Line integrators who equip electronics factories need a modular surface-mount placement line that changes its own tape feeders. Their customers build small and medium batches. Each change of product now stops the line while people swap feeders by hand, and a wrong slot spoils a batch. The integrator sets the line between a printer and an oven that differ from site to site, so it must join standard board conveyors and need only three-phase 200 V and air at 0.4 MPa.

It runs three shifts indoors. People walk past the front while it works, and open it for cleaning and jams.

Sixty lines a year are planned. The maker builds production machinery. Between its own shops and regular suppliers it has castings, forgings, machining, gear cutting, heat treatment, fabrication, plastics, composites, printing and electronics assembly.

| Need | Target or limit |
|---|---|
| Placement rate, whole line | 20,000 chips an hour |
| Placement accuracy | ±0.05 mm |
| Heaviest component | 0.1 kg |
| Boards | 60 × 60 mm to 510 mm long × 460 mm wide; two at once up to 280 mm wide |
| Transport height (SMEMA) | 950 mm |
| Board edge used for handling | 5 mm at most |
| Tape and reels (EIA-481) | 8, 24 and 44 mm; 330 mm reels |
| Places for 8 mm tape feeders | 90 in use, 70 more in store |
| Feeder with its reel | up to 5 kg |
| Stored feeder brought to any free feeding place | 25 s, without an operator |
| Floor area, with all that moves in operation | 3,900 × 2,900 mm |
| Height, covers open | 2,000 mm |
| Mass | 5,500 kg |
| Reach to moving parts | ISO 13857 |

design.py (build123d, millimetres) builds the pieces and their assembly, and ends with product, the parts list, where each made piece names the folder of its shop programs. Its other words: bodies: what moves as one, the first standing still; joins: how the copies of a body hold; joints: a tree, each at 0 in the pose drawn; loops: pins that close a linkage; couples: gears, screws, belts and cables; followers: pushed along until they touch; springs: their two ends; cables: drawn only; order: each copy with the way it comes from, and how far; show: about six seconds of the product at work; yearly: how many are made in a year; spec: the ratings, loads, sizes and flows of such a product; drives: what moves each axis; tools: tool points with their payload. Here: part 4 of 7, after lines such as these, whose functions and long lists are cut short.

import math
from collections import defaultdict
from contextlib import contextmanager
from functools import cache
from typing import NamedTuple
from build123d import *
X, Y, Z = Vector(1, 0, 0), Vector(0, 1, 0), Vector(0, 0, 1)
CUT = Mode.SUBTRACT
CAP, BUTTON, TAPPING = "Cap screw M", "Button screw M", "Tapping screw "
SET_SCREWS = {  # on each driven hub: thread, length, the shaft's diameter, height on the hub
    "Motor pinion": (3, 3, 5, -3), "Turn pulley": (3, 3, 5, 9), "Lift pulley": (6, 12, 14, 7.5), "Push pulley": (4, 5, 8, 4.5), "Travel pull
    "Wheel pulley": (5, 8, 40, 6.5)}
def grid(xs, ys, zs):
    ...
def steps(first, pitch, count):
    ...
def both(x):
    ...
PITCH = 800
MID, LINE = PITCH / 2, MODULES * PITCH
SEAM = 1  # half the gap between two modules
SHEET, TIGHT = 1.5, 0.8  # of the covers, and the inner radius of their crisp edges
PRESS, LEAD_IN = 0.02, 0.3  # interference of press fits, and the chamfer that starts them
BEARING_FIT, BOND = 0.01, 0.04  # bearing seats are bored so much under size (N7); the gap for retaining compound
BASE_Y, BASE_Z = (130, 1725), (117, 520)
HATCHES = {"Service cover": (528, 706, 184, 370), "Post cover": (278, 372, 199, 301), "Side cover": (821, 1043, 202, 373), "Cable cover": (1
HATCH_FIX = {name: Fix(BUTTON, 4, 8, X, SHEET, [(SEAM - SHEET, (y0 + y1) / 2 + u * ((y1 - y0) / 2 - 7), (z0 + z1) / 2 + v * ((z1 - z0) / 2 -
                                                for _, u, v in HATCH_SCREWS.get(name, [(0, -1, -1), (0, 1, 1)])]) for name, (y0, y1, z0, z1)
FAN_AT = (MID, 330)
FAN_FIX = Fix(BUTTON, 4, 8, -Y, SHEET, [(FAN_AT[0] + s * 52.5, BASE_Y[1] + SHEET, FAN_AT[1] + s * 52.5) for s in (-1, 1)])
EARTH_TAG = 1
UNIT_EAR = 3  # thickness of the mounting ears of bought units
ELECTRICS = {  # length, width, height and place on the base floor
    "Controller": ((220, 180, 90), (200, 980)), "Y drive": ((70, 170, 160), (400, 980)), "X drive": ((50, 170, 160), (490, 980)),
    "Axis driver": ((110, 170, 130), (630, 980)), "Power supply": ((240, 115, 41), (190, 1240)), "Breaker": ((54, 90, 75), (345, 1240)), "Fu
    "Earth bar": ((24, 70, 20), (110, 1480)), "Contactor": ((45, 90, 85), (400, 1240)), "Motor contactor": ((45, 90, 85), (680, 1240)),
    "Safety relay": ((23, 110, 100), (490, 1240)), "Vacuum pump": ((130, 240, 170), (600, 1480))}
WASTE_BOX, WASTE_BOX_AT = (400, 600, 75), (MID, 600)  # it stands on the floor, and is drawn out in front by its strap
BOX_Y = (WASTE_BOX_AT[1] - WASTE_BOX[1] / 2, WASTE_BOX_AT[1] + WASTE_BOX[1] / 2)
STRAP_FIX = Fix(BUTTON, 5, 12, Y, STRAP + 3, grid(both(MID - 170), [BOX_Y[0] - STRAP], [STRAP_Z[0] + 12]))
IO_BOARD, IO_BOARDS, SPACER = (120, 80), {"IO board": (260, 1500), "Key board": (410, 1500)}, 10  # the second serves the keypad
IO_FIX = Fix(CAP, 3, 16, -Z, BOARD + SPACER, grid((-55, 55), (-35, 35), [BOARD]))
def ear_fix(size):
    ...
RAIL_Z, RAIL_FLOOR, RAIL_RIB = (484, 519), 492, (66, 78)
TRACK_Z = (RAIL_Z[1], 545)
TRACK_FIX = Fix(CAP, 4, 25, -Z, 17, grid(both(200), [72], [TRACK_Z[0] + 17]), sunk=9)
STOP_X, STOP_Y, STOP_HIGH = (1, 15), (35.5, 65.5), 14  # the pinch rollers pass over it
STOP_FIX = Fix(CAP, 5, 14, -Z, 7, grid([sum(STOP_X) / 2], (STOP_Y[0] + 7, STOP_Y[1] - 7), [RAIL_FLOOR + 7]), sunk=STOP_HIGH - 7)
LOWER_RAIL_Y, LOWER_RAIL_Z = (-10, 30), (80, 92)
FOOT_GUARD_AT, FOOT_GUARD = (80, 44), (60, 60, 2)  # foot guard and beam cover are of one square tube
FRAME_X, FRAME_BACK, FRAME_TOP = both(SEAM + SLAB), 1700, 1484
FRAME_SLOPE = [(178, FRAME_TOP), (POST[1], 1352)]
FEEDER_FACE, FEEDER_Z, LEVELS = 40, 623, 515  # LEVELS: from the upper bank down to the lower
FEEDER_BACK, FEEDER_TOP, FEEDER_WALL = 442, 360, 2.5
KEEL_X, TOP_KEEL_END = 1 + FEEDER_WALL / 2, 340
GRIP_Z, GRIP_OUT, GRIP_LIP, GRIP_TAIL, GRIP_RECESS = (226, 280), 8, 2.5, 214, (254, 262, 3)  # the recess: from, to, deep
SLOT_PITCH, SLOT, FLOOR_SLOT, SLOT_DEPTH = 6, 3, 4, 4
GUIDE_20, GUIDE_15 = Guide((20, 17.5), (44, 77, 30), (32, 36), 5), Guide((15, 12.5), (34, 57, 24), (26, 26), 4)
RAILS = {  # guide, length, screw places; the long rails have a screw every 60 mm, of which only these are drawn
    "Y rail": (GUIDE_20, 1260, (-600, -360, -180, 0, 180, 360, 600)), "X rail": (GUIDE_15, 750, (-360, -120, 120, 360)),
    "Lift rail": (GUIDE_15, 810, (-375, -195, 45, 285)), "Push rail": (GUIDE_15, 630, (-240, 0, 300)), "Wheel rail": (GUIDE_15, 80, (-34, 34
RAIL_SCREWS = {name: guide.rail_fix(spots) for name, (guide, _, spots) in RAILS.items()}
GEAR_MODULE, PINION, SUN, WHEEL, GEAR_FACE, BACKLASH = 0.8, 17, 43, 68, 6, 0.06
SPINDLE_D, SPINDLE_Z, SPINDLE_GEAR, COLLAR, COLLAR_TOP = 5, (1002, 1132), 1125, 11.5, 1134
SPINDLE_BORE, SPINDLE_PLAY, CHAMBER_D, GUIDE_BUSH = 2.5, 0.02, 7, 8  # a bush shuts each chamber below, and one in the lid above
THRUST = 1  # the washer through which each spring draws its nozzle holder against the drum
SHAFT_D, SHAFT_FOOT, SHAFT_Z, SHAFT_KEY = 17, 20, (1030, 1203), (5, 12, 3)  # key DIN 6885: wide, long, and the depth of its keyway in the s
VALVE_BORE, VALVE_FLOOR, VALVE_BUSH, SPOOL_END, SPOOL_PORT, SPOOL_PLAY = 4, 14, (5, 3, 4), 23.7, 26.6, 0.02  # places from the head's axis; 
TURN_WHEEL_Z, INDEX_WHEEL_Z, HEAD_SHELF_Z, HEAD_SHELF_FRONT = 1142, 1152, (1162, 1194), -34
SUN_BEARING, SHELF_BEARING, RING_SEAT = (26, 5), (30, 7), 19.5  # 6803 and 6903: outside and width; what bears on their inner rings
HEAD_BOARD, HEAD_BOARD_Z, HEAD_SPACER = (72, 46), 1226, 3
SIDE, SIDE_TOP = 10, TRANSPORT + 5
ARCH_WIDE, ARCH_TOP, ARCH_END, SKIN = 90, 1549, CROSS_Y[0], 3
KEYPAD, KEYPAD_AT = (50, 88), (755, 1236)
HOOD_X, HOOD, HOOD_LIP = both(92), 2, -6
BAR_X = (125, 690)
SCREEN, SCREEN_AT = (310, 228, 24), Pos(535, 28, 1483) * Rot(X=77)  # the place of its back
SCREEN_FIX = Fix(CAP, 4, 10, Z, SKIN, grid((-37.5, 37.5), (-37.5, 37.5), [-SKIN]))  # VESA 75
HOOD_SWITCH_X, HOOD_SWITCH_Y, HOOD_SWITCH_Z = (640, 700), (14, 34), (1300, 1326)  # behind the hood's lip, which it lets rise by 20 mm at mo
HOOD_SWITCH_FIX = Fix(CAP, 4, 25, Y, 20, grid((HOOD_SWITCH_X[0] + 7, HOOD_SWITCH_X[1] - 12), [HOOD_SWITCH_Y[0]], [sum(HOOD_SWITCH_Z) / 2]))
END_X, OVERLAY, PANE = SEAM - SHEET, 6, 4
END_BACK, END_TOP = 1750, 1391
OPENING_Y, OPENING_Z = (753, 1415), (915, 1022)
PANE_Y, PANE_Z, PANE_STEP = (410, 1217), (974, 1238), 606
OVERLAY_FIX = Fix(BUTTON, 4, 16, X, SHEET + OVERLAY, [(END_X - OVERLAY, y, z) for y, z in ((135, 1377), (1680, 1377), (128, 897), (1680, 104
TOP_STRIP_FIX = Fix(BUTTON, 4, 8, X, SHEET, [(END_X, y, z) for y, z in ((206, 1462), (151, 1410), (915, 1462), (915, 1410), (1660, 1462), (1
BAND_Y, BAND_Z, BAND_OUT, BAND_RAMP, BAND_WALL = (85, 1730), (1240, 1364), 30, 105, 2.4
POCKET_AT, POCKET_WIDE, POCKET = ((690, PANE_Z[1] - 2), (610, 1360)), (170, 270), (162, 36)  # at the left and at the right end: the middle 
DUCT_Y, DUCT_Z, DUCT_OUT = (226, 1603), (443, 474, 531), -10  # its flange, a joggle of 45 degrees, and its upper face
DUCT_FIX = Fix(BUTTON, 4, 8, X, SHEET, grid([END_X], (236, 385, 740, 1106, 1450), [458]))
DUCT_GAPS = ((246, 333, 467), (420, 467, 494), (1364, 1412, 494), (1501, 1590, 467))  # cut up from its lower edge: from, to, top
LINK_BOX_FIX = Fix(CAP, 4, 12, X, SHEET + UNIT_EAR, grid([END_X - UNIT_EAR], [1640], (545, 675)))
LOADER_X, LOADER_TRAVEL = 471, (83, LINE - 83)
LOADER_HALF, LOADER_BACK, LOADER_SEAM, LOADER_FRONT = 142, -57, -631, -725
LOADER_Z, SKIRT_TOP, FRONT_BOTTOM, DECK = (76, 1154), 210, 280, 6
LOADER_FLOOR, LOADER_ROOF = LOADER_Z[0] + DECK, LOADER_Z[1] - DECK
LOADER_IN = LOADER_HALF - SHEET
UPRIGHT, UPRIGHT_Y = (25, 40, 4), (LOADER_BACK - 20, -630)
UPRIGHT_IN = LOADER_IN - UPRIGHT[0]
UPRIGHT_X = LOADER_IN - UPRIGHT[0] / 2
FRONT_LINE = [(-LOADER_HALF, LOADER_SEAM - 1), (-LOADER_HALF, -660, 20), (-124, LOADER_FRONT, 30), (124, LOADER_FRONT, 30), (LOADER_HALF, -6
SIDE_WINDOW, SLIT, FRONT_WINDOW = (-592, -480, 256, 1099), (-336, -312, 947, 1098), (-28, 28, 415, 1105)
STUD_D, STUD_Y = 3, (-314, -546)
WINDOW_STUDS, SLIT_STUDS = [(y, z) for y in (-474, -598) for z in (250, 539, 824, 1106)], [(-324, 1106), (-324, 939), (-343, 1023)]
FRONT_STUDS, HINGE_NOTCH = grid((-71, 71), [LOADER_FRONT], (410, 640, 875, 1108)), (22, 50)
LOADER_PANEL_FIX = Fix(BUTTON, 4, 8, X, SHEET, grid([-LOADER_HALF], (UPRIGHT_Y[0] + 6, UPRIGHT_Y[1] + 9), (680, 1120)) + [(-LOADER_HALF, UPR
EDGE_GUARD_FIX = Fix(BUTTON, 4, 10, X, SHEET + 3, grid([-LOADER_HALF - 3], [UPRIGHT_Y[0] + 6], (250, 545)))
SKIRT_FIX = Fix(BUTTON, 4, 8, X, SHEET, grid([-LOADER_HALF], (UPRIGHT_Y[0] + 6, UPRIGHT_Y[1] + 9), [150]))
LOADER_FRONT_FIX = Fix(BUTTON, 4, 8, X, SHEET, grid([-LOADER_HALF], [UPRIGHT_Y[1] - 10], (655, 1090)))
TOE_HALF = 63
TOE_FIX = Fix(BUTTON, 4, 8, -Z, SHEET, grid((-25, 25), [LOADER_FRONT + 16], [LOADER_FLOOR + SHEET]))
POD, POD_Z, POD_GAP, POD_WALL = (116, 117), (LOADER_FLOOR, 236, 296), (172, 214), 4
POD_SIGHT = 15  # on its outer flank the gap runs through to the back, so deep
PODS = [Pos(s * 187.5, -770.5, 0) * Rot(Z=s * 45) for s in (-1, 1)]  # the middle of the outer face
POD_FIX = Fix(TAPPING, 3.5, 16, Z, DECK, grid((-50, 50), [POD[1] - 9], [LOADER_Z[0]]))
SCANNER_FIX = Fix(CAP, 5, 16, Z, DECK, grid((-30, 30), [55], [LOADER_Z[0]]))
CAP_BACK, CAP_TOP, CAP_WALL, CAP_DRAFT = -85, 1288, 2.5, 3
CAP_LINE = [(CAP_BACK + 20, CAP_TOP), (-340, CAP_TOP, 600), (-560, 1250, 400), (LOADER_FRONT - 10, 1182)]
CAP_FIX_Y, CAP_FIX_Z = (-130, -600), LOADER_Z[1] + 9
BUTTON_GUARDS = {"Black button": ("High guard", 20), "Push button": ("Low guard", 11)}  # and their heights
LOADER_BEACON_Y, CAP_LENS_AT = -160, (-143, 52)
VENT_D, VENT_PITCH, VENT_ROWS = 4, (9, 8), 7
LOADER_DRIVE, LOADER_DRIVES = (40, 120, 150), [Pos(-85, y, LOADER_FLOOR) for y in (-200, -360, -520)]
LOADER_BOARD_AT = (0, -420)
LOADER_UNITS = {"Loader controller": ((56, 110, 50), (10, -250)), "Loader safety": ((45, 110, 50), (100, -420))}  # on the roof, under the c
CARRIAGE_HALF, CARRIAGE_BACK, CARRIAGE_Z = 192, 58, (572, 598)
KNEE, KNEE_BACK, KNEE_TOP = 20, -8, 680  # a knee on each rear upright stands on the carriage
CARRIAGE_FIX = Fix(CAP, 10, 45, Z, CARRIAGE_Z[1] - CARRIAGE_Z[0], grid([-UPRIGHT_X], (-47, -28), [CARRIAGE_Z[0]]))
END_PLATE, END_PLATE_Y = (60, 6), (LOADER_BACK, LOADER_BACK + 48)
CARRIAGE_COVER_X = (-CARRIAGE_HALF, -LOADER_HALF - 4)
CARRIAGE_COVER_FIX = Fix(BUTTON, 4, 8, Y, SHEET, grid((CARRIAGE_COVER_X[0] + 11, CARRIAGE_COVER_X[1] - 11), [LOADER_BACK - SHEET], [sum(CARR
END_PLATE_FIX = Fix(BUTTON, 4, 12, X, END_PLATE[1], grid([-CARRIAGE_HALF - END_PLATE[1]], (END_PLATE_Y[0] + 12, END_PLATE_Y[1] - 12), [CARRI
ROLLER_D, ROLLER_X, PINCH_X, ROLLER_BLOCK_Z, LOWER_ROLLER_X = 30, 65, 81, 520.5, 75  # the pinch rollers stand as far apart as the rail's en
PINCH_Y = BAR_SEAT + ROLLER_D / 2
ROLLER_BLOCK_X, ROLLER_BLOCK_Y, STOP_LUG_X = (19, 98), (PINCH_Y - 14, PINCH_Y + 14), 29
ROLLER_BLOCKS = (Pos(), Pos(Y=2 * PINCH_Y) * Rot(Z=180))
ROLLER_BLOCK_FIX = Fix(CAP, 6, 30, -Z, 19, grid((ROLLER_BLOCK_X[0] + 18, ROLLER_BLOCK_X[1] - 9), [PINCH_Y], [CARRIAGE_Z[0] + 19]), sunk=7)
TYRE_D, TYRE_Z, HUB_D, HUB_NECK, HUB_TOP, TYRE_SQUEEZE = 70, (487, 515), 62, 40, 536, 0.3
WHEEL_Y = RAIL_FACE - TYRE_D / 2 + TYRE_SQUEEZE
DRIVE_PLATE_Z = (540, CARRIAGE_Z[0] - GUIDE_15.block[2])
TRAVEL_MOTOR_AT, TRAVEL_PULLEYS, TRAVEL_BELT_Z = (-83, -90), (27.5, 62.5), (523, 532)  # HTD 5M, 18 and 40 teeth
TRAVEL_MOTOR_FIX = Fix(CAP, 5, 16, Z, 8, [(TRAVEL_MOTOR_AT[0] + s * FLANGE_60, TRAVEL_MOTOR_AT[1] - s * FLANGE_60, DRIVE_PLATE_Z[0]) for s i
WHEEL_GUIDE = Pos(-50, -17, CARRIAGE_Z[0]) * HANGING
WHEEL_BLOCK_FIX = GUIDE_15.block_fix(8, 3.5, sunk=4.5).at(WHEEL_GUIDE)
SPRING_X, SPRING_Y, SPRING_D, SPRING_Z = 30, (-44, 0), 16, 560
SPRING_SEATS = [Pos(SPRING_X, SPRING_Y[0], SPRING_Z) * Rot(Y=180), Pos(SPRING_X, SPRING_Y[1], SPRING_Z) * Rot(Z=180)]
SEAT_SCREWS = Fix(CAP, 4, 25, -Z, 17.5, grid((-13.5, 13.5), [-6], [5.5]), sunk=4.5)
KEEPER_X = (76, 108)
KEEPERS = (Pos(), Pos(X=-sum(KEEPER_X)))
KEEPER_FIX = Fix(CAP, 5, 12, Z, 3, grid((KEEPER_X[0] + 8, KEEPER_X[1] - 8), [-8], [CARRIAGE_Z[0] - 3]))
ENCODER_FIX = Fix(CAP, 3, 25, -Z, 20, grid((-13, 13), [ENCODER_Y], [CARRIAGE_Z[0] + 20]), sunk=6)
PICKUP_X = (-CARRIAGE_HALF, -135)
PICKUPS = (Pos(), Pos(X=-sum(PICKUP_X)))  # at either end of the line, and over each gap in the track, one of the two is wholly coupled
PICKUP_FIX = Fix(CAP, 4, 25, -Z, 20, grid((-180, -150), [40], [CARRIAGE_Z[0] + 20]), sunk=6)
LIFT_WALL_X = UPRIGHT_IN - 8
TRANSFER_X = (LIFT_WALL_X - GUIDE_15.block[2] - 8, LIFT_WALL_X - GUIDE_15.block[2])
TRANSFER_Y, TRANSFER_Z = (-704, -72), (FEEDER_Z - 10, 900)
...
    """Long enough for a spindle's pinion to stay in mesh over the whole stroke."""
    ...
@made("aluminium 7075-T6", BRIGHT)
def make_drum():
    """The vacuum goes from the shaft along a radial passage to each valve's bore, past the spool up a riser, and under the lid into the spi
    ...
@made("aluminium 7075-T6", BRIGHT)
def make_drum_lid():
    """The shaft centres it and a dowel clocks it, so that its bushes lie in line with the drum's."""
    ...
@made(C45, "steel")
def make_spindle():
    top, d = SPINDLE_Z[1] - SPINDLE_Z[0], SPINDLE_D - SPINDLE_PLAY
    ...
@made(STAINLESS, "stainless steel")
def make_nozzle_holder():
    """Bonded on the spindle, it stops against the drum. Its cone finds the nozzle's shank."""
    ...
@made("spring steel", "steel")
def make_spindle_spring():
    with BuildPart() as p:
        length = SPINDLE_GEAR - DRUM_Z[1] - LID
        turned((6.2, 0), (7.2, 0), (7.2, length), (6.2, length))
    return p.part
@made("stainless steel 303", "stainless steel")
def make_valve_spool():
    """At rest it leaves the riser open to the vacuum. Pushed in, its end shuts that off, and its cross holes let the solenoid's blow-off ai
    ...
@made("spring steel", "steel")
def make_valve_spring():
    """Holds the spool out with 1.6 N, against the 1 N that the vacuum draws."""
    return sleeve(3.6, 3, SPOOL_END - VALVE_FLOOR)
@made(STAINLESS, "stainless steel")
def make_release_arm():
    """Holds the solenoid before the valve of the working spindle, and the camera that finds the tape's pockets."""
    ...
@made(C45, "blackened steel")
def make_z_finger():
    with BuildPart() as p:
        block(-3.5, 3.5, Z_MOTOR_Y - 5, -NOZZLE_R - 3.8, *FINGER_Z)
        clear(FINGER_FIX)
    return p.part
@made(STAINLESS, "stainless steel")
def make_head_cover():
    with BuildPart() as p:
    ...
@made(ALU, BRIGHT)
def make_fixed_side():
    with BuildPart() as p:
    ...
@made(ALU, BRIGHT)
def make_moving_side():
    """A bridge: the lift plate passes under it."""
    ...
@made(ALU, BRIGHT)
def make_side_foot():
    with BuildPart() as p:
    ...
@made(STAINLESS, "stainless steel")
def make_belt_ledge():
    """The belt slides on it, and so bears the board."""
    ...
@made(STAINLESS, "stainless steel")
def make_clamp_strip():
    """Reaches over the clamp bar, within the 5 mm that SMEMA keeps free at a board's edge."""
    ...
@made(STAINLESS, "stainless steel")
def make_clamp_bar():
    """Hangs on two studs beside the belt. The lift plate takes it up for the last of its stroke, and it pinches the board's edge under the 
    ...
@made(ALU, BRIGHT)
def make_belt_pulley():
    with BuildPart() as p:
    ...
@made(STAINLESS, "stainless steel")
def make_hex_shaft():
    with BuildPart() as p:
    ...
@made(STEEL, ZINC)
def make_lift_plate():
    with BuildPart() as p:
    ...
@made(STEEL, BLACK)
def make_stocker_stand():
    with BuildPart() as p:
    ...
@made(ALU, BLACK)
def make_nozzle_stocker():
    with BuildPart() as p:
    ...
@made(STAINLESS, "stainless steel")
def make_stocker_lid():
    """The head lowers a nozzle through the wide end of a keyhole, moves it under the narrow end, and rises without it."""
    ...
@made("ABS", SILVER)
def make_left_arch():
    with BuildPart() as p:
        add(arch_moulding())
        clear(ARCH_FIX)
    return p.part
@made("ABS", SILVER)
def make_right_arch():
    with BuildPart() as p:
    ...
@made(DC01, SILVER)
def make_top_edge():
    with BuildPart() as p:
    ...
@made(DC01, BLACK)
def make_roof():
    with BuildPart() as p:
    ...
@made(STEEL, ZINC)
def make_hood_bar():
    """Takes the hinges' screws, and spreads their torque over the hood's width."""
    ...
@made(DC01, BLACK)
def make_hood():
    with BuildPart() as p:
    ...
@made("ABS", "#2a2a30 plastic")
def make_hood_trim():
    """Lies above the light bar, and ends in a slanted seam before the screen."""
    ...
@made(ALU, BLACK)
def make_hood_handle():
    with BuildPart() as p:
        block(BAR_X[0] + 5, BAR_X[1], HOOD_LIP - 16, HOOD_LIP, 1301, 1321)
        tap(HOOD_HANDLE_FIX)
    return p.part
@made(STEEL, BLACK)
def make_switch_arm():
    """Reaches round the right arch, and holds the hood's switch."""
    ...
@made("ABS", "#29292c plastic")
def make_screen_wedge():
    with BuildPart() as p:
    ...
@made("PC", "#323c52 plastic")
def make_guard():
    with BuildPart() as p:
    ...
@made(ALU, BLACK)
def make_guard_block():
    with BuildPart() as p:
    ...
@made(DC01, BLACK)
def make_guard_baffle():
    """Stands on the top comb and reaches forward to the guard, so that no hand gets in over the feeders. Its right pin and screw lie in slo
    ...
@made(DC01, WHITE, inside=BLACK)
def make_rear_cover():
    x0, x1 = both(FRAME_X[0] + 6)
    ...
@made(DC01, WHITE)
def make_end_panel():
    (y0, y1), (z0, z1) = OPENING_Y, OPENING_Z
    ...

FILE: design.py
@made("ABS", "#ecece8 plastic")
def make_end_overlay():
    with BuildPart() as p:
        with BuildSketch(side(END_X - OVERLAY)):
            outline((46, 908), (110, 908, 4), (110, 880), (PANE_STEP, 880), (PANE_STEP, PANE_Z[0]), (PANE_Y[0], PANE_Z[0], 10), (PANE_Y[0], PANE_Z[1], 4), (PANE_Y[1], PANE_Z[1], 4),
                    (PANE_Y[1], OPENING_Z[1] + 1), (1570, OPENING_Z[1] + 1, 4), (1570, 1005), (END_BACK, 1005), (END_BACK, END_TOP), (92, END_TOP), (46, 1336))
        extrude(amount=OVERLAY)
        clear(OVERLAY_FIX)
    return p.part


@made("PC", "#55585f plastic")
def make_end_pane():
    with BuildPart() as p:
        with BuildSketch(side(END_X - PANE)):
            outline((PANE_Y[0] + 1, PANE_Z[0] + 1, 10), (PANE_STEP + 1, PANE_Z[0] + 1, 3.5), (PANE_STEP + 1, OPENING_Z[0]), (OPENING_Y[0], OPENING_Z[0]), (OPENING_Y[0], OPENING_Z[1], 4),
                    (PANE_Y[1] - 1, OPENING_Z[1]), (PANE_Y[1] - 1, PANE_Z[1] - 1, 4), (PANE_Y[0] + 1, PANE_Z[1] - 1, 4))
        extrude(amount=PANE)
    return p.part


@made(DC01, BLACK)
def make_top_strip():
    with BuildPart() as p:
        with BuildSketch(side(END_X)):
            outline((93, END_TOP + 1), (FRAME_BACK + 6, END_TOP + 1), (FRAME_BACK + 6, FRAME_TOP), FRAME_SLOPE[0])
        extrude(amount=SHEET)
        clear(TOP_STRIP_FIX)
    return p.part


def band_body(inset, below=0):
    """The long bulge of the left end cover, with its open side on z = 0 and ramps at both ends."""
    length, high = BAND_Y[1] - BAND_Y[0], BAND_Z[1] - BAND_Z[0]
    ramp = beside([(-length / 2, -5), (-length / 2 + 1, 9, 5), (-length / 2 + BAND_RAMP, BAND_OUT, 150), (length / 2 - BAND_RAMP, BAND_OUT, 150), (length / 2 - 1, 9, 5), (length / 2, -5)], -inset)
    with BuildPart() as p:
        with BuildSketch(behind(high)):
            outline(*ramp)
        extrude(amount=2 * high)
        with BuildSketch(side(-length)):
            flank = beside([(-high / 2 - 0.35, -5), (-high / 2 + 2.8, 40), (high / 2 - 2.8, 40), (high / 2 + 0.35, -5)], -inset)
            outline(*flank)
        extrude(amount=2 * length, mode=Mode.INTERSECT)
        block(-length, length, -high, high, -10, -below, CUT)
        fillet([e for e in p.edges() if e.bounding_box().max.Z > 1], 4 - inset)
    return p.part


@made("ABS", "#ecece8 plastic")
def make_end_band():
    with BuildPart() as p:
        add(band_body(0))
        add(band_body(BAND_WALL), mode=CUT)
    return p.part


def end_pocket(wide):
    high, deep = POCKET
    with BuildPart() as p:
        for inset, mode in ((0, Mode.ADD), (SKIN, CUT)):
            with BuildSketch():
                half, r = wide / 2 - inset, 78 - inset
                outline((-half, -inset), (-half, inset - high, r), (half, inset - high, r), (half, -inset))
            extrude(amount=deep - inset, mode=mode)
            if not inset:
                chamfer(p.edges().group_by(Axis.Z)[-1], 2.5)
        with BuildSketch(level(deep - 14)):  # the seam of its lid
            rect(-wide, wide, -2 * high, 5)
            half = wide / 2 - 1
            outline((-half, -1), (-half, 1 - high, 77), (half, 1 - high, 77), (half, -1), mode=CUT)
        extrude(amount=2, mode=CUT)
    return p.part


@made("PA12", BLACK)
def make_left_pocket():
    return end_pocket(POCKET_WIDE[0])


@made("PA12", WHITE)
def make_right_pocket():
    return end_pocket(POCKET_WIDE[1])


@made(DC01, WHITE)
def make_cable_duct():
    bottom, fold, top = DUCT_Z
    with BuildPart() as p:
        with BuildSketch(behind(DUCT_Y[1])):
            folded(SHEET, (SEAM, bottom), (SEAM, fold), (DUCT_OUT + SHEET, fold + END_X - DUCT_OUT), (DUCT_OUT + SHEET, top))
        extrude(amount=DUCT_Y[1] - DUCT_Y[0])
        for y0, y1, z in DUCT_GAPS:
            pocket(side(DUCT_OUT - 1), SEAM - DUCT_OUT + 2, y0, y1, bottom - 10, z, r=2)
        clear(DUCT_FIX)
    return p.part


def hatch_cover(name):
    with BuildPart() as p:
        with BuildSketch(side(SEAM - SHEET)):
            rect(*HATCHES[name], 6)
            if name == "Cable cover":
                window(1516, 1557, 208, 250, 8)
        extrude(amount=SHEET)
        clear(HATCH_FIX[name])
    return p.part


@made(DC01, "#44484e paint")
def make_service_cover():
    return hatch_cover("Service cover")


@made(DC01, "#44484e paint")
def make_post_cover():
    return hatch_cover("Post cover")


@made(DC01, GREY)
def make_side_cover():
    return hatch_cover("Side cover")


@made(DC01, GREY)
def make_cable_cover():
    return hatch_cover("Cable cover")


# ================================================================ Loader: frame and covers
def pod_plan(inset=0):
    half = POD[0] / 2 - inset
    outline((-half, inset, 28 - inset), (half, inset, 28 - inset), (half, POD[1] - inset), (-half, POD[1] - inset))


@made(STEEL, SILVER)
def make_loader_floor():
    with BuildSketch() as ear:
        pod_plan()
    with BuildPart() as p:
        with BuildSketch(level(LOADER_Z[0])):
            outline((-LOADER_IN, LOADER_BACK), (-LOADER_IN, -660), (-TOE_HALF - 10, LOADER_FRONT), (TOE_HALF + 10, LOADER_FRONT), (LOADER_IN, -660), (LOADER_IN, LOADER_BACK))
            for s, place in zip((-1, 1), PODS):
                add(place * ear.sketch)
                rect(s * LOWER_ROLLER_X - 18, s * LOWER_ROLLER_X + 18, LOADER_BACK - 10, LOWER_RAIL_Y[0] - 2, 8)
        extrude(amount=DECK)
        clear(POD_FIX.at(*PODS), SCANNER_FIX.at(*PODS))
        thread(10, Z, DECK, *grid((-LOWER_ROLLER_X, LOWER_ROLLER_X), [LOWER_RAIL_Y[0] - ROLLER_D / 2], [LOADER_Z[0]]))
        tap(TOE_FIX, ear_fix(LOADER_DRIVE).at(*LOADER_DRIVES), through=DECK)
    return p.part


@made(STEEL, "#55565c paint")
def make_loader_roof():
    with BuildPart() as p:
        with BuildSketch(level(LOADER_ROOF)):
            rect(-LOADER_IN, LOADER_IN, UPRIGHT_Y[1] - UPRIGHT[1] / 2, LOADER_BACK)
            window(-110, -30, -570, -490, 10)
            window(-110, -30, -350, -170, 10)
        extrude(amount=DECK)
        tap(IO_FIX.at(Pos(*LOADER_BOARD_AT, LOADER_Z[1] + SPACER)), *(ear_fix(size).at(Pos(*at, LOADER_Z[1])) for size, at in LOADER_UNITS.values()), through=DECK)
    return p.part


def upright(y, fixes):
    """The left upright; it is tapped in both side walls, so that it serves on the right as well."""
    with BuildPart() as p:
        with BuildSketch(level(LOADER_FLOOR)):
            box_section(-UPRIGHT_X, y, *UPRIGHT)
        extrude(amount=LOADER_ROOF - LOADER_FLOOR)
        for fix in fixes:
            mine = fix._replace(points=[point for point in fix.points if abs(point[1] - y) < UPRIGHT[1]])
            tap(mine, mine.mirrored(-UPRIGHT_X), through=UPRIGHT[2])
    return p.part


@made(STEEL, "#55565c paint")
def make_rear_upright():
    return upright(UPRIGHT_Y[0], [LOADER_PANEL_FIX, SKIRT_FIX, EDGE_GUARD_FIX])


@made(STEEL, "#55565c paint")
def make_front_upright():
    return upright(UPRIGHT_Y[1], [LOADER_PANEL_FIX, SKIRT_FIX, LOADER_FRONT_FIX])


@made(STEEL, "#55565c paint")
def make_knee():
    """It stands on the carriage, so that the loader's weight bears on a face; two screws from below take its overhang."""
    foot = CARRIAGE_Z[1]
    with BuildPart() as p:
        with BuildSketch(side(-UPRIGHT_X - KNEE / 2)):
            outline((LOADER_BACK, foot), (KNEE_BACK, foot), (KNEE_BACK, foot + 18), (LOADER_BACK + 16, KNEE_TOP), (LOADER_BACK, KNEE_TOP))
        extrude(amount=KNEE)
        tap(CARRIAGE_FIX)
    return p.part


@made(STEEL, "#55565c paint")
def make_lift_wall():
    with BuildPart() as p:
        with BuildSketch(side(LIFT_WALL_X)):
            rect(UPRIGHT_Y[1], UPRIGHT_Y[0], LOADER_FLOOR, 960)
            window(-595, -450, 160, 900, 20)
            window(-370, -190, 200, 900, 20)
        extrude(amount=UPRIGHT_IN - LIFT_WALL_X)
        tap(RAIL_SCREWS["Lift rail"].at(*LIFT_RAILS), through=UPRIGHT_IN - LIFT_WALL_X)
        thread(10, X, UPRIGHT_IN - LIFT_WALL_X, (LIFT_WALL_X, LIFT_BELT_Y, LIFT_PULLEY_Z[0]))
    return p.part


@made(STEEL, "#55565c paint")
def make_lift_bracket():
    with BuildPart() as p:
        with BuildSketch(side(LIFT_BRACKET_X[0])):
            rect(LIFT_BELT_Y - 40, LIFT_BELT_Y + 40, LIFT_PULLEY_Z[1] - 40, LOADER_ROOF)
            holes(51, (LIFT_BELT_Y, LIFT_PULLEY_Z[1]))  # clears the motor's spigot
        extrude(amount=LIFT_BRACKET_X[1] - LIFT_BRACKET_X[0])
        clear(LIFT_MOTOR_FIX)
    return p.part


@made(STEEL, "#55565c paint")
def make_cap_bar():
    with BuildPart() as p:
        block(-CAP_BAR_HALF, CAP_BAR_HALF, CAP_FIX_Y[0] - 5, CAP_FIX_Y[0] + 5, LOADER_Z[1], LOADER_Z[1] + 14)
        tap(CAP_FIX, CAP_FIX.mirrored(0))
    return p.part


def loader_panel(slit):
    with BuildPart() as p:
        with BuildSketch(side(-LOADER_HALF)):
            rect(LOADER_SEAM, LOADER_BACK - 0.5, SKIRT_TOP + 1.5, LOADER_Z[1])
            window(*SIDE_WINDOW, 12)
            window(LOADER_BACK - 26, 0, LOADER_Z[1] - 14, LOADER_Z[1] + 5)
            holes(STUD_D, *WINDOW_STUDS, *((y, SKIRT_TOP + 28) for y in STUD_Y))
            if slit:
                window(*SLIT, 11)
                holes(STUD_D, *SLIT_STUDS)
        extrude(amount=SHEET)
        clear(LOADER_PANEL_FIX, EDGE_GUARD_FIX)
    return p.part


@made(DC01, "#dcdcd6 paint")
def make_left_loader_panel():
    return loader_panel(slit=True)


@made(DC01, "#dcdcd6 paint")
def make_right_loader_panel():
    return loader_panel(slit=False)


@made(DC01, "#dcdcd6 paint")
def make_loader_skirt():
    with BuildPart() as p:
        block(-LOADER_HALF, -LOADER_IN, LOADER_SEAM, LOADER_BACK - 0.5, LOADER_Z[0], SKIRT_TOP)
        clear(SKIRT_FIX)
        bore(STUD_D, X, SHEET, *grid([-LOADER_HALF], STUD_Y, [LOADER_Z[0] + 14]))
    return p.part


@made("ABS", DARK)
def make_edge_guard():
    with BuildPart() as p:
        with BuildSketch(side(-LOADER_HALF - 3)):
            outline((LOADER_BACK - 0.5, 228), (LOADER_BACK - 0.5, 588), (-107, 588, 12), (-107, 228, 12))
        extrude(amount=3)
        clear(EDGE_GUARD_FIX)
    return p.part


def pane(opening):
    """A tinted pane that is glued behind an opening and overlaps it by 10 mm."""
    u0, u1, v0, v1 = opening
    with BuildPart() as p:
        with BuildSketch():
            RectangleRounded(u1 - u0 + 20, v1 - v0 + 20, 5)
        extrude(amount=3)
    return p.part


@made("PC", SMOKED)
def make_side_pane():
    return pane(SIDE_WINDOW)


@made("PC", "#1c1c20 plastic")
def make_slit_pane():
    return pane(SLIT)


@made("PC", SMOKED)
def make_front_pane():
    return pane(FRONT_WINDOW)


@made("PC", "#46204a plastic")
def make_cap_lens():
    return pane((0, 56, 0, 40))


@made(DC01, SILVER)
def make_loader_front():
    with BuildPart() as p:
        with BuildSketch(level(FRONT_BOTTOM)):
            folded(SHEET, *FRONT_LINE)
        extrude(amount=LOADER_Z[1] - FRONT_BOTTOM)
        pocket(behind(LOADER_FRONT + 5), 10, *FRONT_WINDOW, r=14)
        start, end = (Vector(*corner[:2]) for corner in FRONT_LINE[1:3])
        along = (end - start).normalized()
        edge = [tuple(start + along * HINGE_NOTCH[0] + Z.cross(along) * s * 10)[:2] for s in (-1, 1)]  # square to the slanted flank
        with BuildSketch():
            outline((edge[0][0], 0), *edge, *((-x, y) for x, y in edge[::-1]), (-edge[0][0], 0))
        extrude(amount=FRONT_BOTTOM + HINGE_NOTCH[1], mode=CUT)
        bore(STUD_D, Y, SHEET, *FRONT_STUDS)
        clear(LOADER_FRONT_FIX, LOADER_FRONT_FIX.mirrored(0))
    return p.part


@made(DC01, "#7c7e86 paint")
def make_toe_plate():
    with BuildPart() as p:
        with BuildSketch(side(-TOE_HALF)):
            folded(SHEET, (LOADER_FRONT, FRONT_BOTTOM - 1), (LOADER_FRONT, LOADER_FLOOR), (LOADER_FRONT + 24, LOADER_FLOOR))
        extrude(amount=2 * TOE_HALF)
        clear(TOE_FIX)
    return p.part


@made("PA12", "#80828c paint")
def make_scanner_pod():
    """Guards the left laser scanner, which looks out through the gap, and along the loader's side up to the rails."""
    bottom, brow, top = POD_Z
    half, notch = POD[0] / 2, FRONT_BOTTOM - 0.5
    with BuildPart() as p:
        with BuildSketch(level(bottom)):
            pod_plan()
        extrude(amount=top - bottom)
        with BuildSketch(side(-half)):
            outline((0, brow), (85, top), (0, top))
        extrude(amount=POD[0], mode=CUT)
        with BuildSketch(level(notch)):
            outline((-20, 74), (20, 74), (half + 4, 116), (half + 4, 120), (-half - 4, 120), (-half - 4, 116))  # the loader's corner stands here
        extrude(amount=top - notch, mode=CUT)
        with BuildSketch(level(bottom)):
            pod_plan(POD_WALL)
            for x, y, _ in POD_FIX.points:
                window(x - 6, x + 6, y - 5, y + 6)
        extrude(amount=brow - POD_WALL - bottom, mode=CUT)
        with BuildSketch(side(-30)):
            outline((16, brow - 5), (100, brow - 5), (100, notch - 4), (66, notch - 4), (16, brow + 5))
        extrude(amount=60, mode=CUT)
        block(-half, half, 0, 78, *POD_GAP, CUT)
        block(-half, POD_SIGHT - half, 0, POD[1], *POD_GAP, CUT)
        pocket(behind(POD_WALL + 2), 10, -33, 33, 118, 160, r=3)
        bore(16, Y, 10, (0, POD[1] - 8, 110))
        tap(POD_FIX)
    return p.part


@made("PA12", "#80828c paint")
def make_right_scanner_pod():
    with BuildPart() as p:
        add(mirror(make_scanner_pod(), Plane.YZ, mode=Mode.PRIVATE))
    return p.part


def cap_body(inset):
    with BuildPart() as p:
        with BuildSketch(level(LOADER_Z[1])):
            half = LOADER_HALF - inset
            outline(*beside(FRONT_LINE, inset)[1:-1], (half, CAP_BACK - inset, 14 - inset), (-half, CAP_BACK - inset, 14 - inset))
        extrude(amount=CAP_TOP - LOADER_Z[1] + 5, taper=CAP_DRAFT)
        with BuildSketch(side(-2 * LOADER_HALF)):
            crown = beside(CAP_LINE, inset)
            outline(*crown, (crown[-1][0], LOADER_Z[1]), (crown[0][0], LOADER_Z[1]))
        extrude(amount=4 * LOADER_HALF, mode=Mode.INTERSECT)
        fillet([e for e in p.edges() if e.bounding_box().min.Z > LOADER_Z[1] + 1 and e.bounding_box().size.X < 150 + 150 * (e.center().Y > -120 or e.center().Y < -700)], 6 - inset)
    return p.part


def cap_vents():
    """Rows of holes in both flanks, longer toward the bottom."""
    return [(y, 1173 + row * VENT_PITCH[1]) for row in range(VENT_ROWS) for y in steps(-190, -VENT_PITCH[0], 47 - 3 * row)]


@made("ABS", SILVER)
def make_loader_cap():
    with BuildPart() as p:
        add(cap_body(0))
        add(cap_body(CAP_WALL), mode=CUT)
        block(-LOADER_HALF, LOADER_HALF, LOADER_FRONT, 0, LOADER_Z[1], LOADER_Z[1] + 0.3, CUT)  # the seam
        port(22.5, CAP_WALL + 1, Pos(0, LOADER_BEACON_Y, CAP_TOP), *sum(CAP_PLACES.values(), []))
        clear(CAP_FIX, CAP_FIX.mirrored(0))
        bore(VENT_D, X, 2 * LOADER_HALF, *((-LOADER_HALF, y, z) for y, z in cap_vents()))
    return p.part


# ================================================================ Loader: travel
@made(ALU, BRIGHT)
def make_carriage():
    with BuildPart() as p:
        block(-CARRIAGE_HALF, CARRIAGE_HALF, LOADER_BACK, CARRIAGE_BACK, *CARRIAGE_Z)
        clear(ROLLER_BLOCK_FIX.at(*ROLLER_BLOCKS), ENCODER_FIX, PICKUP_FIX.at(*PICKUPS), CARRIAGE_FIX, CARRIAGE_FIX.mirrored(0))
        tap(KEEPER_FIX.at(*KEEPERS), RAIL_SCREWS["Wheel rail"].at(WHEEL_GUIDE), SEAT_SCREWS.at(SPRING_SEATS[0]), END_PLATE_FIX, END_PLATE_FIX.mirrored(0))
        tap(CARRIAGE_COVER_FIX, CARRIAGE_COVER_FIX.mirrored(0))
    return p.part


@made(ALU, BRIGHT)
def make_carriage_end():
    with BuildPart() as p:
        with BuildSketch(side(-CARRIAGE_HALF - END_PLATE[1])):
            rect(*END_PLATE_Y, CARRIAGE_Z[1] - END_PLATE[0], CARRIAGE_Z[1], 2)
            holes(10, *((y, CARRIAGE_Z[1] - down) for _, y, _ in END_PLATE_FIX.points for down in (34, 50)))
        extrude(amount=END_PLATE[1])
        clear(END_PLATE_FIX)
    return p.part


@made(ALU_SHEET, BRIGHT)
def make_carriage_cover():
    """Shuts in the pickup's cables between the end plate and the tower."""
    under = CARRIAGE_Z[1] - END_PLATE[0] + SHEET
    with BuildPart() as p:
        with BuildSketch(side(CARRIAGE_COVER_X[0])):
            folded(SHEET, (22, under), (LOADER_BACK, under), (LOADER_BACK, CARRIAGE_Z[1]))
        extrude(amount=CARRIAGE_COVER_X[1] - CARRIAGE_COVER_X[0])
        clear(CARRIAGE_COVER_FIX)
    return p.part


@made(STEEL, ZINC)
def make_roller_block():
    """It serves on both sides. The lug at its inner end meets the end stop."""
    (x0, x1), (y0, y1) = ROLLER_BLOCK_X, ROLLER_BLOCK_Y
    with BuildPart() as p:
        block(x0, x1, y0, y1, ROLLER_BLOCK_Z, CARRIAGE_Z[0])
        block(x0, STOP_LUG_X, PINCH_Y - 6, PINCH_Y + 6, RAIL_FLOOR + 4, ROLLER_BLOCK_Z)
        thread(10, Y, y1 - y0, (ROLLER_X, y0, RAIL_Z[1] + ROLLER_D / 2))
        thread(10, Z, 21, (PINCH_X, PINCH_Y, ROLLER_BLOCK_Z), blind=True)
        tap(ROLLER_BLOCK_FIX)
    return p.part


@made(STEEL, ZINC)
def make_keeper():
    """Hooks under the rail, so that the loader can't be lifted off."""
    with BuildPart() as p:
        with BuildSketch(side(KEEPER_X[0])):
            folded(3, (-18, CARRIAGE_Z[0] - 3), (8, CARRIAGE_Z[0] - 3), (8, RAIL_Z[0] - 3.5), (32, RAIL_Z[0] - 3.5))
        extrude(amount=KEEPER_X[1] - KEEPER_X[0])
        clear(KEEPER_FIX)
    return p.part


@made(ALU, BRIGHT)
def make_drive_plate():
    thick = DRIVE_PLATE_Z[1] - DRIVE_PLATE_Z[0]
    with BuildPart() as p:
        with BuildSketch(level(DRIVE_PLATE_Z[0])):
            outline((-114, -124, 3), (-48, -124, 3), (-48, -72, 8), (-20, -52, 8), (52, -52, 3), (52, 13, 3), (-70, 13, 3), (-70, -40, 8), (-114, -54, 3))
            holes(51, TRAVEL_MOTOR_AT)  # clears the motor's spigot, so that the play of its screws sets the belt
        extrude(amount=thick)
        clear(TRAVEL_MOTOR_FIX, WHEEL_BLOCK_FIX)
        tap(SEAT_SCREWS.at(SPRING_SEATS[1]), through=thick)
        thread(10, Z, thick, (0, WHEEL_Y, DRIVE_PLATE_Z[0]))
    return p.part


@made(ALU, BRIGHT)
def make_wheel_hub():
    """Carries the tyre below and the pulley above, on two bearings 6000."""
    high = HUB_TOP - TYRE_Z[0]
    with BuildPart() as p:
        neck, shoulder = HUB_NECK - 0.03, TRAVEL_BELT_Z[0] - 2 - TYRE_Z[0]
        turned((23, 0), (HUB_D - BOND - 1, 0), (HUB_D - BOND, 0.5), (HUB_D - BOND, shoulder), (neck, shoulder), (neck, high - 0.5), (neck - 1, high), (23, high))
        seat(26 - BEARING_FIT, Z, 8, (0, 0, 0))
        seat(26 - BEARING_FIT, -Z, 8, (0, 0, high))
    return p.part


def sleeve(outside, inside, length):
    with BuildPart() as p:
        turned((inside, 0), (outside, 0), (outside, length), (inside, length))
    return p.part


@made(C45, "steel")
def make_hub_sleeve():
    return sleeve(15, 10.2, HUB_TOP - TYRE_Z[0] - 16)


@made(C45, "steel")
def make_hub_collar():
    return sleeve(15, 10.2, DRIVE_PLATE_Z[0] - HUB_TOP)


@made(ALU, BRIGHT)
def make_spring_seat():
    with BuildPart() as p:
        block(-20, 20, -12, 0, -12, 10)
        bore(SPRING_D + 0.5, -Y, 3, (0, 0, 0))
        clear(SEAT_SCREWS)
    return p.part


@made("spring steel", "steel")
def make_wheel_spring():
    return sleeve(SPRING_D, SPRING_D - 6, SPRING_Y[1] - SPRING_Y[0] + 6)

# ================================================================ Loader: lift and hand
@made(ALU, BRIGHT)
def make_transfer_plate():
    (y0, y1), (z0, z1), top = TRANSFER_Y, TRANSFER_Z, FEEDER_Z + FEEDER_TOP + 14
    with BuildPart() as p:
        with BuildSketch(side(TRANSFER_X[0])):
            outline((-560, z0 - 4), (y1, z0 - 4), (y1, 835), (y1 + 6, 845), (y1 + 6, z1), (-110, top), (-534, top), (-578, z1), (y0 - 8, z1), (y0 - 8, 845), (y0, 835), (y0, 770))
            window(-270, -190, 650, 760, 12)
            for y in (-505, -302):
                window(y, y + 163, z1, top - 30, 12)
        extrude(amount=TRANSFER_X[1] - TRANSFER_X[0])
        clear(LIFT_BLOCK_FIX, LIFT_CLAMP_FIX, TRAY_FIX.at(*TRAYS), PUSH_BRACKET_FIX.at(*PUSH_BRACKETS))
        tap(RAIL_SCREWS["Push rail"].at(PUSH_RAIL), through=TRANSFER_X[1] - TRANSFER_X[0])
    return p.part


@made(ALU, BRIGHT)
def make_tray():
    """The feeder slides on it, its keel in the groove, whose mouth catches a keel that comes 3 mm aside."""
    with BuildPart() as p:
        block(TRANSFER_X[0] - TRAY, TRANSFER_X[0], *TRAY_Y, TRANSFER_Z[0], FEEDER_Z)
        with BuildSketch(level(FEEDER_Z)):
            slot_plan(LANE_X + KEEL_X, *TRAY_Y, TRAY_FLARE)
        extrude(amount=-SLOT_DEPTH, mode=CUT)
        tap(TRAY_FIX)
    return p.part


def push_bracket(reach):
    block(PUSH_BELT_X - reach, TRANSFER_X[0], -22, 22, *PUSH_BRACKET_Z)
    tap(PUSH_BRACKET_FIX)


@made(ALU, BRIGHT)
def make_motor_bracket():
    with BuildPart() as p:
        push_bracket(22)
        bore(20, Z, 12, (PUSH_BELT_X, 0, PUSH_BRACKET_Z[0]))
        bore(30, -Z, 3, (PUSH_BELT_X, 0, PUSH_BRACKET_Z[1]))
        clear(PUSH_MOTOR_FIX)
    return p.part


@made(ALU, BRIGHT)
def make_idler_bracket():
    with BuildPart() as p:
        push_bracket(10)
        thread(6, Z, 12, (PUSH_BELT_X, 0, PUSH_BRACKET_Z[0]))
    return p.part


@made(ALU, BRIGHT)
def make_push_arm():
    with BuildPart() as p:
        block(*ARM_X, PUSH_BLOCK.position.Y - 26, HAND_Y[1], *ARM_Z)
        clear(PUSH_BLOCK_FIX, HAND_FIX)
        tap(PUSH_CLAMP_FIX, through=ARM_X[1] - ARM_X[0])
    return p.part


@made(ALU, "#2f6fb0 paint")
def make_hand_block():
    with BuildPart() as p:
        with BuildSketch(level(ARM_Z[1])):
            (left, right), (front, back) = HAND_NOSE_X, HAND_Y
            outline((left, front), (ARM_X[0], front), (ARM_X[0], back), (right, back, 7), (right, HAND_TIP), (left, HAND_TIP))
        extrude(amount=-30)
        clear(CLAW_MOTOR_FIX)
        tap(HAND_FIX)
    return p.part


@made(C45, "blackened steel")
def make_claw():
    """Its slot takes the lip of the feeder's grip: one flank pushes, the other pulls."""
    (wide, deep), top = CLAW_SLOT, FEEDER_Z + GRIP_Z[1]
    with BuildPart() as p:
        block(LANE_X + 1, LANE_X + 23, CLAW_FACE, HELD_FACE - 1.5, top - 8, top + 14)
        block(LANE_X + 1, LANE_X + 23, CLAW_LIP - wide / 2, CLAW_LIP + wide / 2, top - 8, top - 8 + deep, CUT)
        clear(CLAW_FIX)
    return p.part


# ================================================================ Bought: standard parts
def screw_shape(fix):
    d, length = fix.d, fix.length
    with BuildPart() as p:
        if fix.kind == CAP:
            head = {3: 5.5, 4: 7, 5: 8.5, 6: 10, 8: 13, 10: 16}[d]
            turned((0, -length), (d, -length), (d, 0), (head, 0), (head, d), (0, d))
            top = d
        else:
            head, top = (6.6, 2.9) if fix.kind == TAPPING else (1.9 * d if d < 6 else 1.75 * d, 0.55 * d)
            turned((0, -length), (d, -length), (d, 0), (head, 0), (0.9 * d, top), (0, top))
        with BuildSketch(level(top)):
            RegularPolygon(0.33 * d, 6)
        extrude(amount=-0.4 * d, mode=CUT)
    return p.part


def set_screw_shape(d, length):
    with BuildPart() as p:
        rod(d, -Z, length, (0, 0, 0))
        with BuildSketch():
            RegularPolygon(d / 4, 6, major_radius=False)
        extrude(amount=-0.4 * d, mode=CUT)
    return p.part


def nut_shape(d, flats, high, pitch=None):
    with BuildPart() as p:
        with BuildSketch():
            RegularPolygon(flats / 2, 6, major_radius=False)
        extrude(amount=high)
        if pitch:
            thread(d, Z, high, (0, 0, 0), pitch=pitch)
        else:
            bore(d, Z, high, (0, 0, 0))
    return p.part


for d, length, *_ in SET_SCREWS.values():
    buy(f"Set screw M{d}x{length}", lambda sizes=(d, length): set_screw_shape(*sizes), f"ISO4026 M{d}x{length}", "blackened steel")
buy("Nut M20", lambda: nut_shape(20, 30, 18), "ISO4032 M20", ZINC)
buy("Nut M10", lambda: nut_shape(10, 16, 8.4), "ISO4032 M10", ZINC)
buy("Nut M5", lambda: nut_shape(5, 8, 4.7), "ISO4032 M5", ZINC)
buy("Nut M12", lambda: nut_shape(12, 18, 10.8), "ISO4032 M12", ZINC)
buy("Sensor nut", lambda: nut_shape(12, 18, 6), "ISO4035 M12x1", ZINC)
buy("Panel nut", lambda: nut_shape(22, 26, 5, 1.5), "panel nut M22x1.5", DARK, 3, "PA6")
buy("Head dowel", lambda: sleeve(5, 0, 20), "ISO2338 5x20", "steel")
buy("Lid dowel", lambda: sleeve(3, 0, 10), "ISO2338 3x10", "steel")
buy("Guide bush", lambda: sleeve(CHAMBER_D + PRESS, SPINDLE_D, GUIDE_BUSH), "oil-filled sintered bush 5x7x8, sized after pressing", "brass", 1.1, "phosphor bronze")
buy("Valve bush", lambda: sleeve(VALVE_BUSH[0] + PRESS, *VALVE_BUSH[1:]), "oil-filled sintered bush 3x5x4, sized after pressing", "brass", 0.35, "phosphor bronze")
buy("Board spacer", lambda: sleeve(6, 3.2, SPACER), "spacer 6x3.2x10", "white plastic", 0.3, "PA6")
buy("Head spacer", lambda: sleeve(6, 3.2, HEAD_SPACER), "spacer 6x3.2x3", "white plastic", 0.1, "PA6")
buy("Thrust washer", lambda: sleeve(9.5, SPINDLE_D + 0.05, THRUST), "polymer thrust washer 5x9.5x1", DARK, 0.1, "acetal (POM)")
buy("Shaft bush", lambda: sleeve(12 + 2 * PRESS, 10.08, SIDE), "polymer plain bush 10x12x10", DARK, 1, "acetal (POM)")
buy("Screw bush", lambda: sleeve(12 + 2 * PRESS, 8.08, SIDE), "polymer plain bush 8x12x10", DARK, 1, "acetal (POM)")
for number, (d, inner, outer, outside, wide) in {
        6802: (15, 17.9, 18.5, 24, 5), 6803: (SHAFT_D, 19.9, 20.5, *SUN_BEARING), 6903: (SHAFT_D, 21.2, 21.8, *SHELF_BEARING), 6000: (10, 15.1, 15.7, 26, 8)}.items():
    buy(f"Inner ring {number}", lambda sizes=(inner, d, wide): sleeve(*sizes), f"BEARING {number}", "steel")
    buy(f"Outer ring {number}", lambda sizes=(outside, outer, wide): sleeve(*sizes), f"BEARING {number}", "steel")


@bought("parallel key DIN 6885 A 5x5x12", "steel", 2)
def make_shaft_key():
    wide, long, deep = SHAFT_KEY
    with BuildPart() as p:
        with BuildSketch(side(SHAFT_D / 2 - deep)), Locations((0, INDEX_WHEEL_Z + GEAR_FACE / 2)):
            SlotOverall(long, wide, rotation=90)
        extrude(amount=wide)
    return p.part


@bought("self-locking bearing nut M17x1", "blackened steel", 16)
def make_shaft_nut():
    with BuildPart() as p:
        turned((0, 0), (RING_SEAT, 0), (RING_SEAT, 1), (27, 1), (27, 7), (0, 7))
        with PolarLocations(13.5, 4):
            Box(4, 4, 16, mode=CUT)
        thread(SHAFT_D, Z, 7, (0, 0, 0), pitch=1)
    return p.part


def rail_shape(name):
    guide, length, _ = RAILS[name]
    wide, high = guide.rail
    with BuildPart() as p:
        block(-wide / 2, wide / 2, -length / 2, length / 2, 0, high)
        for s in (-1, 1):
            block(s * wide / 2, s * (wide / 2 - 1.5), -length / 2, length / 2, 0.4 * high, 0.7 * high, CUT)  # raceways
        clear(RAIL_SCREWS[name])
    return p.part


def block_shape(guide):
    (wide, high), (across, long, top) = guide.rail, guide.block
    with BuildPart() as p:
        block(-across / 2, across / 2, -long / 2, long / 2, 4, top)
        block(-wide / 2 - 0.04, wide / 2 + 0.04, -long / 2, long / 2, 0, high + 0.04, CUT)
        for s in (-1, 1):
            block(s * (wide / 2 + 1), s * (wide / 2 - 1.46), -long / 2, long / 2, 0.4 * high + 0.04, 0.7 * high - 0.04)
        thread(guide.d, -Z, guide.d + 4, *guide.block_fix(0, 0).points)
    return p.part


def guide_name(guide):
    return f"profile rail linear guide size {guide.rail[0]} with sealed, preloaded ball blocks"


for name, (guide, length, _) in RAILS.items():
    buy(name, lambda name=name: rail_shape(name), guide_name(guide), "steel", round(length * (2.3 if guide is GUIDE_20 else 1.25)))
buy("Block 20", lambda: block_shape(GUIDE_20), guide_name(GUIDE_20), "steel", 310)
buy("Block 15", lambda: block_shape(GUIDE_15), guide_name(GUIDE_15), "steel", 150)


@bought("levelling mount M20, 100 mm, 1500 kg, with M8 anchor stud", "#3c4042 paint", 3600)
def make_levelling_mount():
    with BuildPart() as p:
        turned((0, 0), (100, 0), (100, 52), (94, 55), (0, 55))
        with BuildSketch(level(55)):
            RegularPolygon(26, 6)
        extrude(amount=18)
        stud(20, Z, 58, (0, 0, 73))
        stud(8, -Z, 13)
    return p.part


@bought("levelling foot M12, 60 mm", "stainless steel", 320)
def make_levelling_foot():
    with BuildPart() as p:
        turned((0, 0), (60, 0), (60, 9), (57, 10.5), (24, 16), (0, 16))
        with BuildSketch(level(16)):
            RegularPolygon(11, 6)
        extrude(amount=14)
        stud(12, Z, 80, (0, 0, 30))
    return p.part


@bought("track roller 30 mm on an M10 stud, sealed", "steel", 85)
def make_roller():
    with BuildPart() as p:
        turned((0, 0), (18, 0), (18, 1), (ROLLER_D, 1), (ROLLER_D, 13), (0, 13))
        stud(10, -Z, 18)
    return p.part


@bought("rubber end stop 37x30x13 with a steel face of 2 mm, on a steel block", "black rubber", 60)
def make_end_stop():
    with BuildPart() as p:
        block(*STOP_X, *STOP_Y, RAIL_FLOOR, RAIL_FLOOR + STOP_HIGH)
        block(STOP_X[1], LOADER_TRAVEL[0] - STOP_LUG_X, *STOP_Y, RAIL_FLOOR + 1, RAIL_FLOOR + STOP_HIGH)
        clear(STOP_FIX)
    return p.part


# ================================================================ Bought: electrics and air
def housing(size, ribs=5):
    """A unit on a foot with two ears, with cooling ribs and a terminal block on top."""
    wide, long, high = size
    with BuildPart() as p:
        block(-wide / 2, wide / 2, -long / 2, long / 2, 0, high - 10)
        block(-10, 10, -long / 2 - 14, long / 2 + 14, 0, UNIT_EAR)
        block(-wide / 2 + 3, wide / 2 - 3, long / 2 - 22, long / 2 - 4, high - 10, high)
        for y in steps(-long / 2 + 8, (long - 40) / ribs, ribs):
            block(-wide / 2, wide / 2, y, y + 4, high - 10, high - 4)
        clear(ear_fix(size))
    return p.part


for name, sold_as, finish, grams in [
        ("Controller", "industrial PC 24 V 60 W with motion master and frame grabber", "#50545c paint", 3200),
        ("Y drive", "servo drive 200 V 6 A, 18 A peak, with safe torque off and dynamic brake", DARK, 1700),
        ("X drive", "servo drive 200 V 2.8 A, 9 A peak, with safe torque off and dynamic brake", DARK, 1100),
        ("Axis driver", "nine-axis servo and stepper driver 24 V, 5 A an axis, with safe torque off", DARK, 1400),
        ("Power supply", "power supply 200 V to 24 V 1000 W", BRIGHT, 1900),
        ("Breaker", "circuit breaker, 3 poles 20 A, with fuses of 6 A, 4 A and 4 A for supply, pump and power track", "grey plastic", 380),
        ("Fuse block", "electronic fuse block 24 V, eight channels of 1 to 10 A", "grey plastic", 250),
        ("Earth bar", "earth terminal block, four ways of 6 mm2", "#5a9a3c plastic", 60),
        ("Contactor", "contactor, 4 poles 25 A, coil 24 V, with mirror contact", "grey plastic", 380),
        ("Motor contactor", "contactor, 4 poles 40 A at 24 V DC, coil 24 V, with mirror contact", "grey plastic", 400),
        ("Safety relay", "two-channel safety controller 24 V, with six safe outputs, line link and safe radio", "yellow plastic", 190),
        ("Vacuum pump", "dry vacuum pump 200 V 200 W, 100 l/min", "#70747c paint", 8500)]:
    buy(name, lambda name=name: housing(ELECTRICS[name][0]), sold_as, finish, grams)
buy("Loader drive", lambda: housing(LOADER_DRIVE), "servo drive 48 V 10 A, 30 A peak, with safe torque off and brake output", "#2f6fb0 plastic", 700)
buy("Loader controller", lambda: housing(LOADER_UNITS["Loader controller"][0]), "motion controller 24 V with bus master, input for a 5 V absolute encoder, and a motor bridge of 2 A", "#50545c plastic", 260)
buy("Loader safety", lambda: housing(LOADER_UNITS["Loader safety"][0]), "safety controller 24 V with four two-channel inputs, safe torque off outputs and safe radio", "yellow plastic", 220)


def panel_part(*head, behind_panel=25):
    """A part for a 22 mm panel hole: its head as (diameter, z), its thread and its contact block."""
    with BuildPart() as p:
        turned((0, 0), *head, (0, head[-1][1]))
        stud(22, -Z, 12, pitch=1.5)
        rod(20, -Z, behind_panel, (0, 0, -12))
    return p.part


def square_button():
    with BuildPart() as p:
        with BuildSketch():
            RectangleRounded(26, 26, 2)
        extrude(amount=12)
        stud(22, -Z, 12, pitch=1.5)
        rod(20, -Z, 25, (0, 0, -12))
    return p.part


def button_guard(high):
    """Its floor is clamped under the button."""
    with BuildPart() as p:
        with BuildSketch():
            RectangleRounded(32, 32, 2)
            holes(22.5, (0, 0))
        extrude(amount=high)
        pocket(level(1), high, -14, 14, -14, 14, r=1)
    return p.part


buy("Stop button", lambda: panel_part((36, 0), (36, 3), (22, 3), (22, 9), (42, 9), (42, 17, 4), (24, 23)), "emergency stop button 22 mm, two NC contacts, 24 V", "#f0603c plastic", 60, "PC")
buy("Push button", square_button, "lit square push button 22 mm, green, 24 V", "#58b43c plastic", 30, "PC")
buy("Black button", square_button, "lit square push button 22 mm, black, 24 V", DARK, 30, "PC")
for name, high in BUTTON_GUARDS.values():
    buy(name, lambda high=high: button_guard(high), f"square guard 32x32x{high} for a 22 mm button", DARK, high // 3, "PA6")
buy("Main switch", lambda: panel_part((60, 0), (60, 8), (30, 8), (30, 30)), "main switch, 3 poles 25 A, for a 22 mm hole", "red plastic", 180, "PC")
buy("Mains inlet", lambda: panel_part((40, 0), (40, 6), (32, 6), (32, 28)), "power connector 3P+PE 200 V 20 A, for a 22 mm hole", DARK, 90, "PA6")
buy("Air unit", lambda: panel_part((48, 0), (48, 40), (28, 40), (28, 58)), "air filter regulator with monitored dump valve, 5/2 cutter valve and blow-off outlet, 24 V, 0.4 MPa, panel mounted", BRIGHT, 420)


@bought("signal beacon 24 V 3 W, three colours", "#cfdde6 plastic", 220, "PC")
def make_beacon():
    with BuildPart() as p:
        with BuildSketch(side(-72)):
            outline((-32, 0), (32, 0), (27, 76, 20), (-27, 76, 20))
        extrude(amount=144)
        stud(22, -Z, 12, pitch=1.5)
    return p.part


@bought("toothed ring terminal M5, 6 mm2", "brass", 1.4, "brass C260")
def make_earth_tag():
    with BuildPart() as p:
        with BuildSketch():
            Circle(5.5)
            rect(0, 22, -3, 3)
            holes(5.3, (0, 0))
        extrude(amount=EARTH_TAG)
    return p.part


@bought("fan 120 mm 24 V 5 W", DARK, 180, "PBT-GF30")
def make_fan():
    x, z = FAN_AT
    with BuildPart() as p:
        with BuildSketch(behind(BASE_Y[1])):
            rect(x - 60, x + 60, z - 60, z + 60, 5)
            holes(112, FAN_AT)
            with Locations(FAN_AT):
                Circle(22)
                with PolarLocations(38, 7):
                    Rectangle(40, 5)
        extrude(amount=25)
        tap(FAN_FIX)
    return p.part


@bought("Euro container 600x400x75", DARK, 900, "PP")
def make_waste_box():
    wide, long, high = WASTE_BOX
    with BuildPart() as p:
        block(*both(MID - wide / 2), *BOX_Y, 0, high)
        block(*both(MID - wide / 2 + 3), BOX_Y[0] + 3, BOX_Y[1] - 3, 3, high, CUT)
        clear(STRAP_FIX)
    return p.part


@bought("through-beam sensor M12, 24 V", "stainless steel", 25)
def make_beam_sensor():
    with BuildPart() as p:
        rod(16, Z, 3, (0, 0, 0))
        stud(12, -Z, 34, pitch=1)
    return p.part


@bought("ribbed plug for square tube 60x60x2", DARK, 14, "HDPE")
def make_tube_plug():
    wide, _, wall = FOOT_GUARD
    with BuildPart() as p:
        with BuildSketch():
            RectangleRounded(wide, wide, 1.5 * wall)
        extrude(amount=2)
        with BuildSketch():
            RectangleRounded(wide - 2 * wall + 2 * PRESS, wide - 2 * wall + 2 * PRESS, wall)
        extrude(amount=-12)
    return p.part


@bought("inductive power track with inverter, 200 V 600 W, 796 mm", "#dcdcdc plastic", 900, "PA6")
def make_power_track():
    with BuildPart() as p:
        with BuildSketch(behind(RAIL_RIB[1] + 2)):
            outline((2, TRACK_Z[1]), (26, TRACK_Z[0]), (PITCH - 26, TRACK_Z[0]), (PITCH - 2, TRACK_Z[1]))
        extrude(amount=14)
        clear(TRACK_FIX)
    return p.part


@bought("inductive power pickup 48 V 600 W with 24 V output and radio link", BRIGHT, 520)
def make_power_pickup():
    with BuildPart() as p:
        block(*PICKUP_X, 24, RAIL_RIB[0] - 2, RAIL_Z[1] + 4, CARRIAGE_Z[0])
        tap(PICKUP_FIX)
    return p.part


@bought("terminal box for the SMEMA line interface", WHITE, 450, "ABS")
def make_link_box():
    x = END_X
    with BuildPart() as p:
        block(x - 38, x, 1580, 1700, 560, 660)
        block(x - 52, x - 38, 1580, 1700, 640, 660)
        block(x - UNIT_EAR, x, 1605, 1675, 445, 685)
        clear(LINK_BOX_FIX)
    return p.part


@bought("touch panel 12.1 inch, 24 V 15 W, VESA 75: housing and display", DARK, 1700, "ABS")
def make_screen():
    with BuildPart() as p:
        with BuildSketch():
            RectangleRounded(*SCREEN[:2], 5)
        extrude(amount=SCREEN[2])
        chamfer(p.edges().group_by(Axis.Z)[-1], 3)
        pocket(level(SCREEN[2]), -3, -127, 127, -97, 97)
        tap(SCREEN_FIX)
    return p.part

@bought(PIECES["Screen"]["bought"], "#62739f plastic", 300, "glass")
def make_display():
    with BuildPart() as p:
        block(-125.5, 125.5, -95.5, 95.5, SCREEN[2] - 3, SCREEN[2] - 1)
    return p.part


@bought("LED light bar 24 V 6 W, blue, self-adhesive", "#4fb4f5 plastic", 90, "PC")
def make_light_bar():
    with BuildPart() as p:
        with BuildSketch(side(BAR_X[0])):
            outline((HOOD_LIP, 1332), (HOOD_LIP, 1346), (HOOD_LIP - 8, 1346, 4), (HOOD_LIP - 8, 1332, 4))
        extrude(amount=BAR_X[1] - BAR_X[0])
    return p.part


@bought("membrane keypad with five lit keys, 24 V, self-adhesive", DARK, 25, "PET")
def make_keypad():
    with BuildPart() as p:
        with BuildSketch():
            RectangleRounded(*KEYPAD, 8)
        extrude(amount=2)
        with BuildSketch(level(2)), Locations((11, 25), (-11, 0), (11, 0), (-11, -25), (11, -25)):
            RectangleRounded(15, 17, 2)
        extrude(amount=1.5)
    return p.part


@bought("coded magnetic safety switch, two channels, 24 V, surely off at 15 mm", "red plastic", 60, "PBT-GF30")
def make_hood_switch():
    with BuildPart() as p:
        block(*HOOD_SWITCH_X, *HOOD_SWITCH_Y, *HOOD_SWITCH_Z)
        clear(HOOD_SWITCH_FIX)
    return p.part
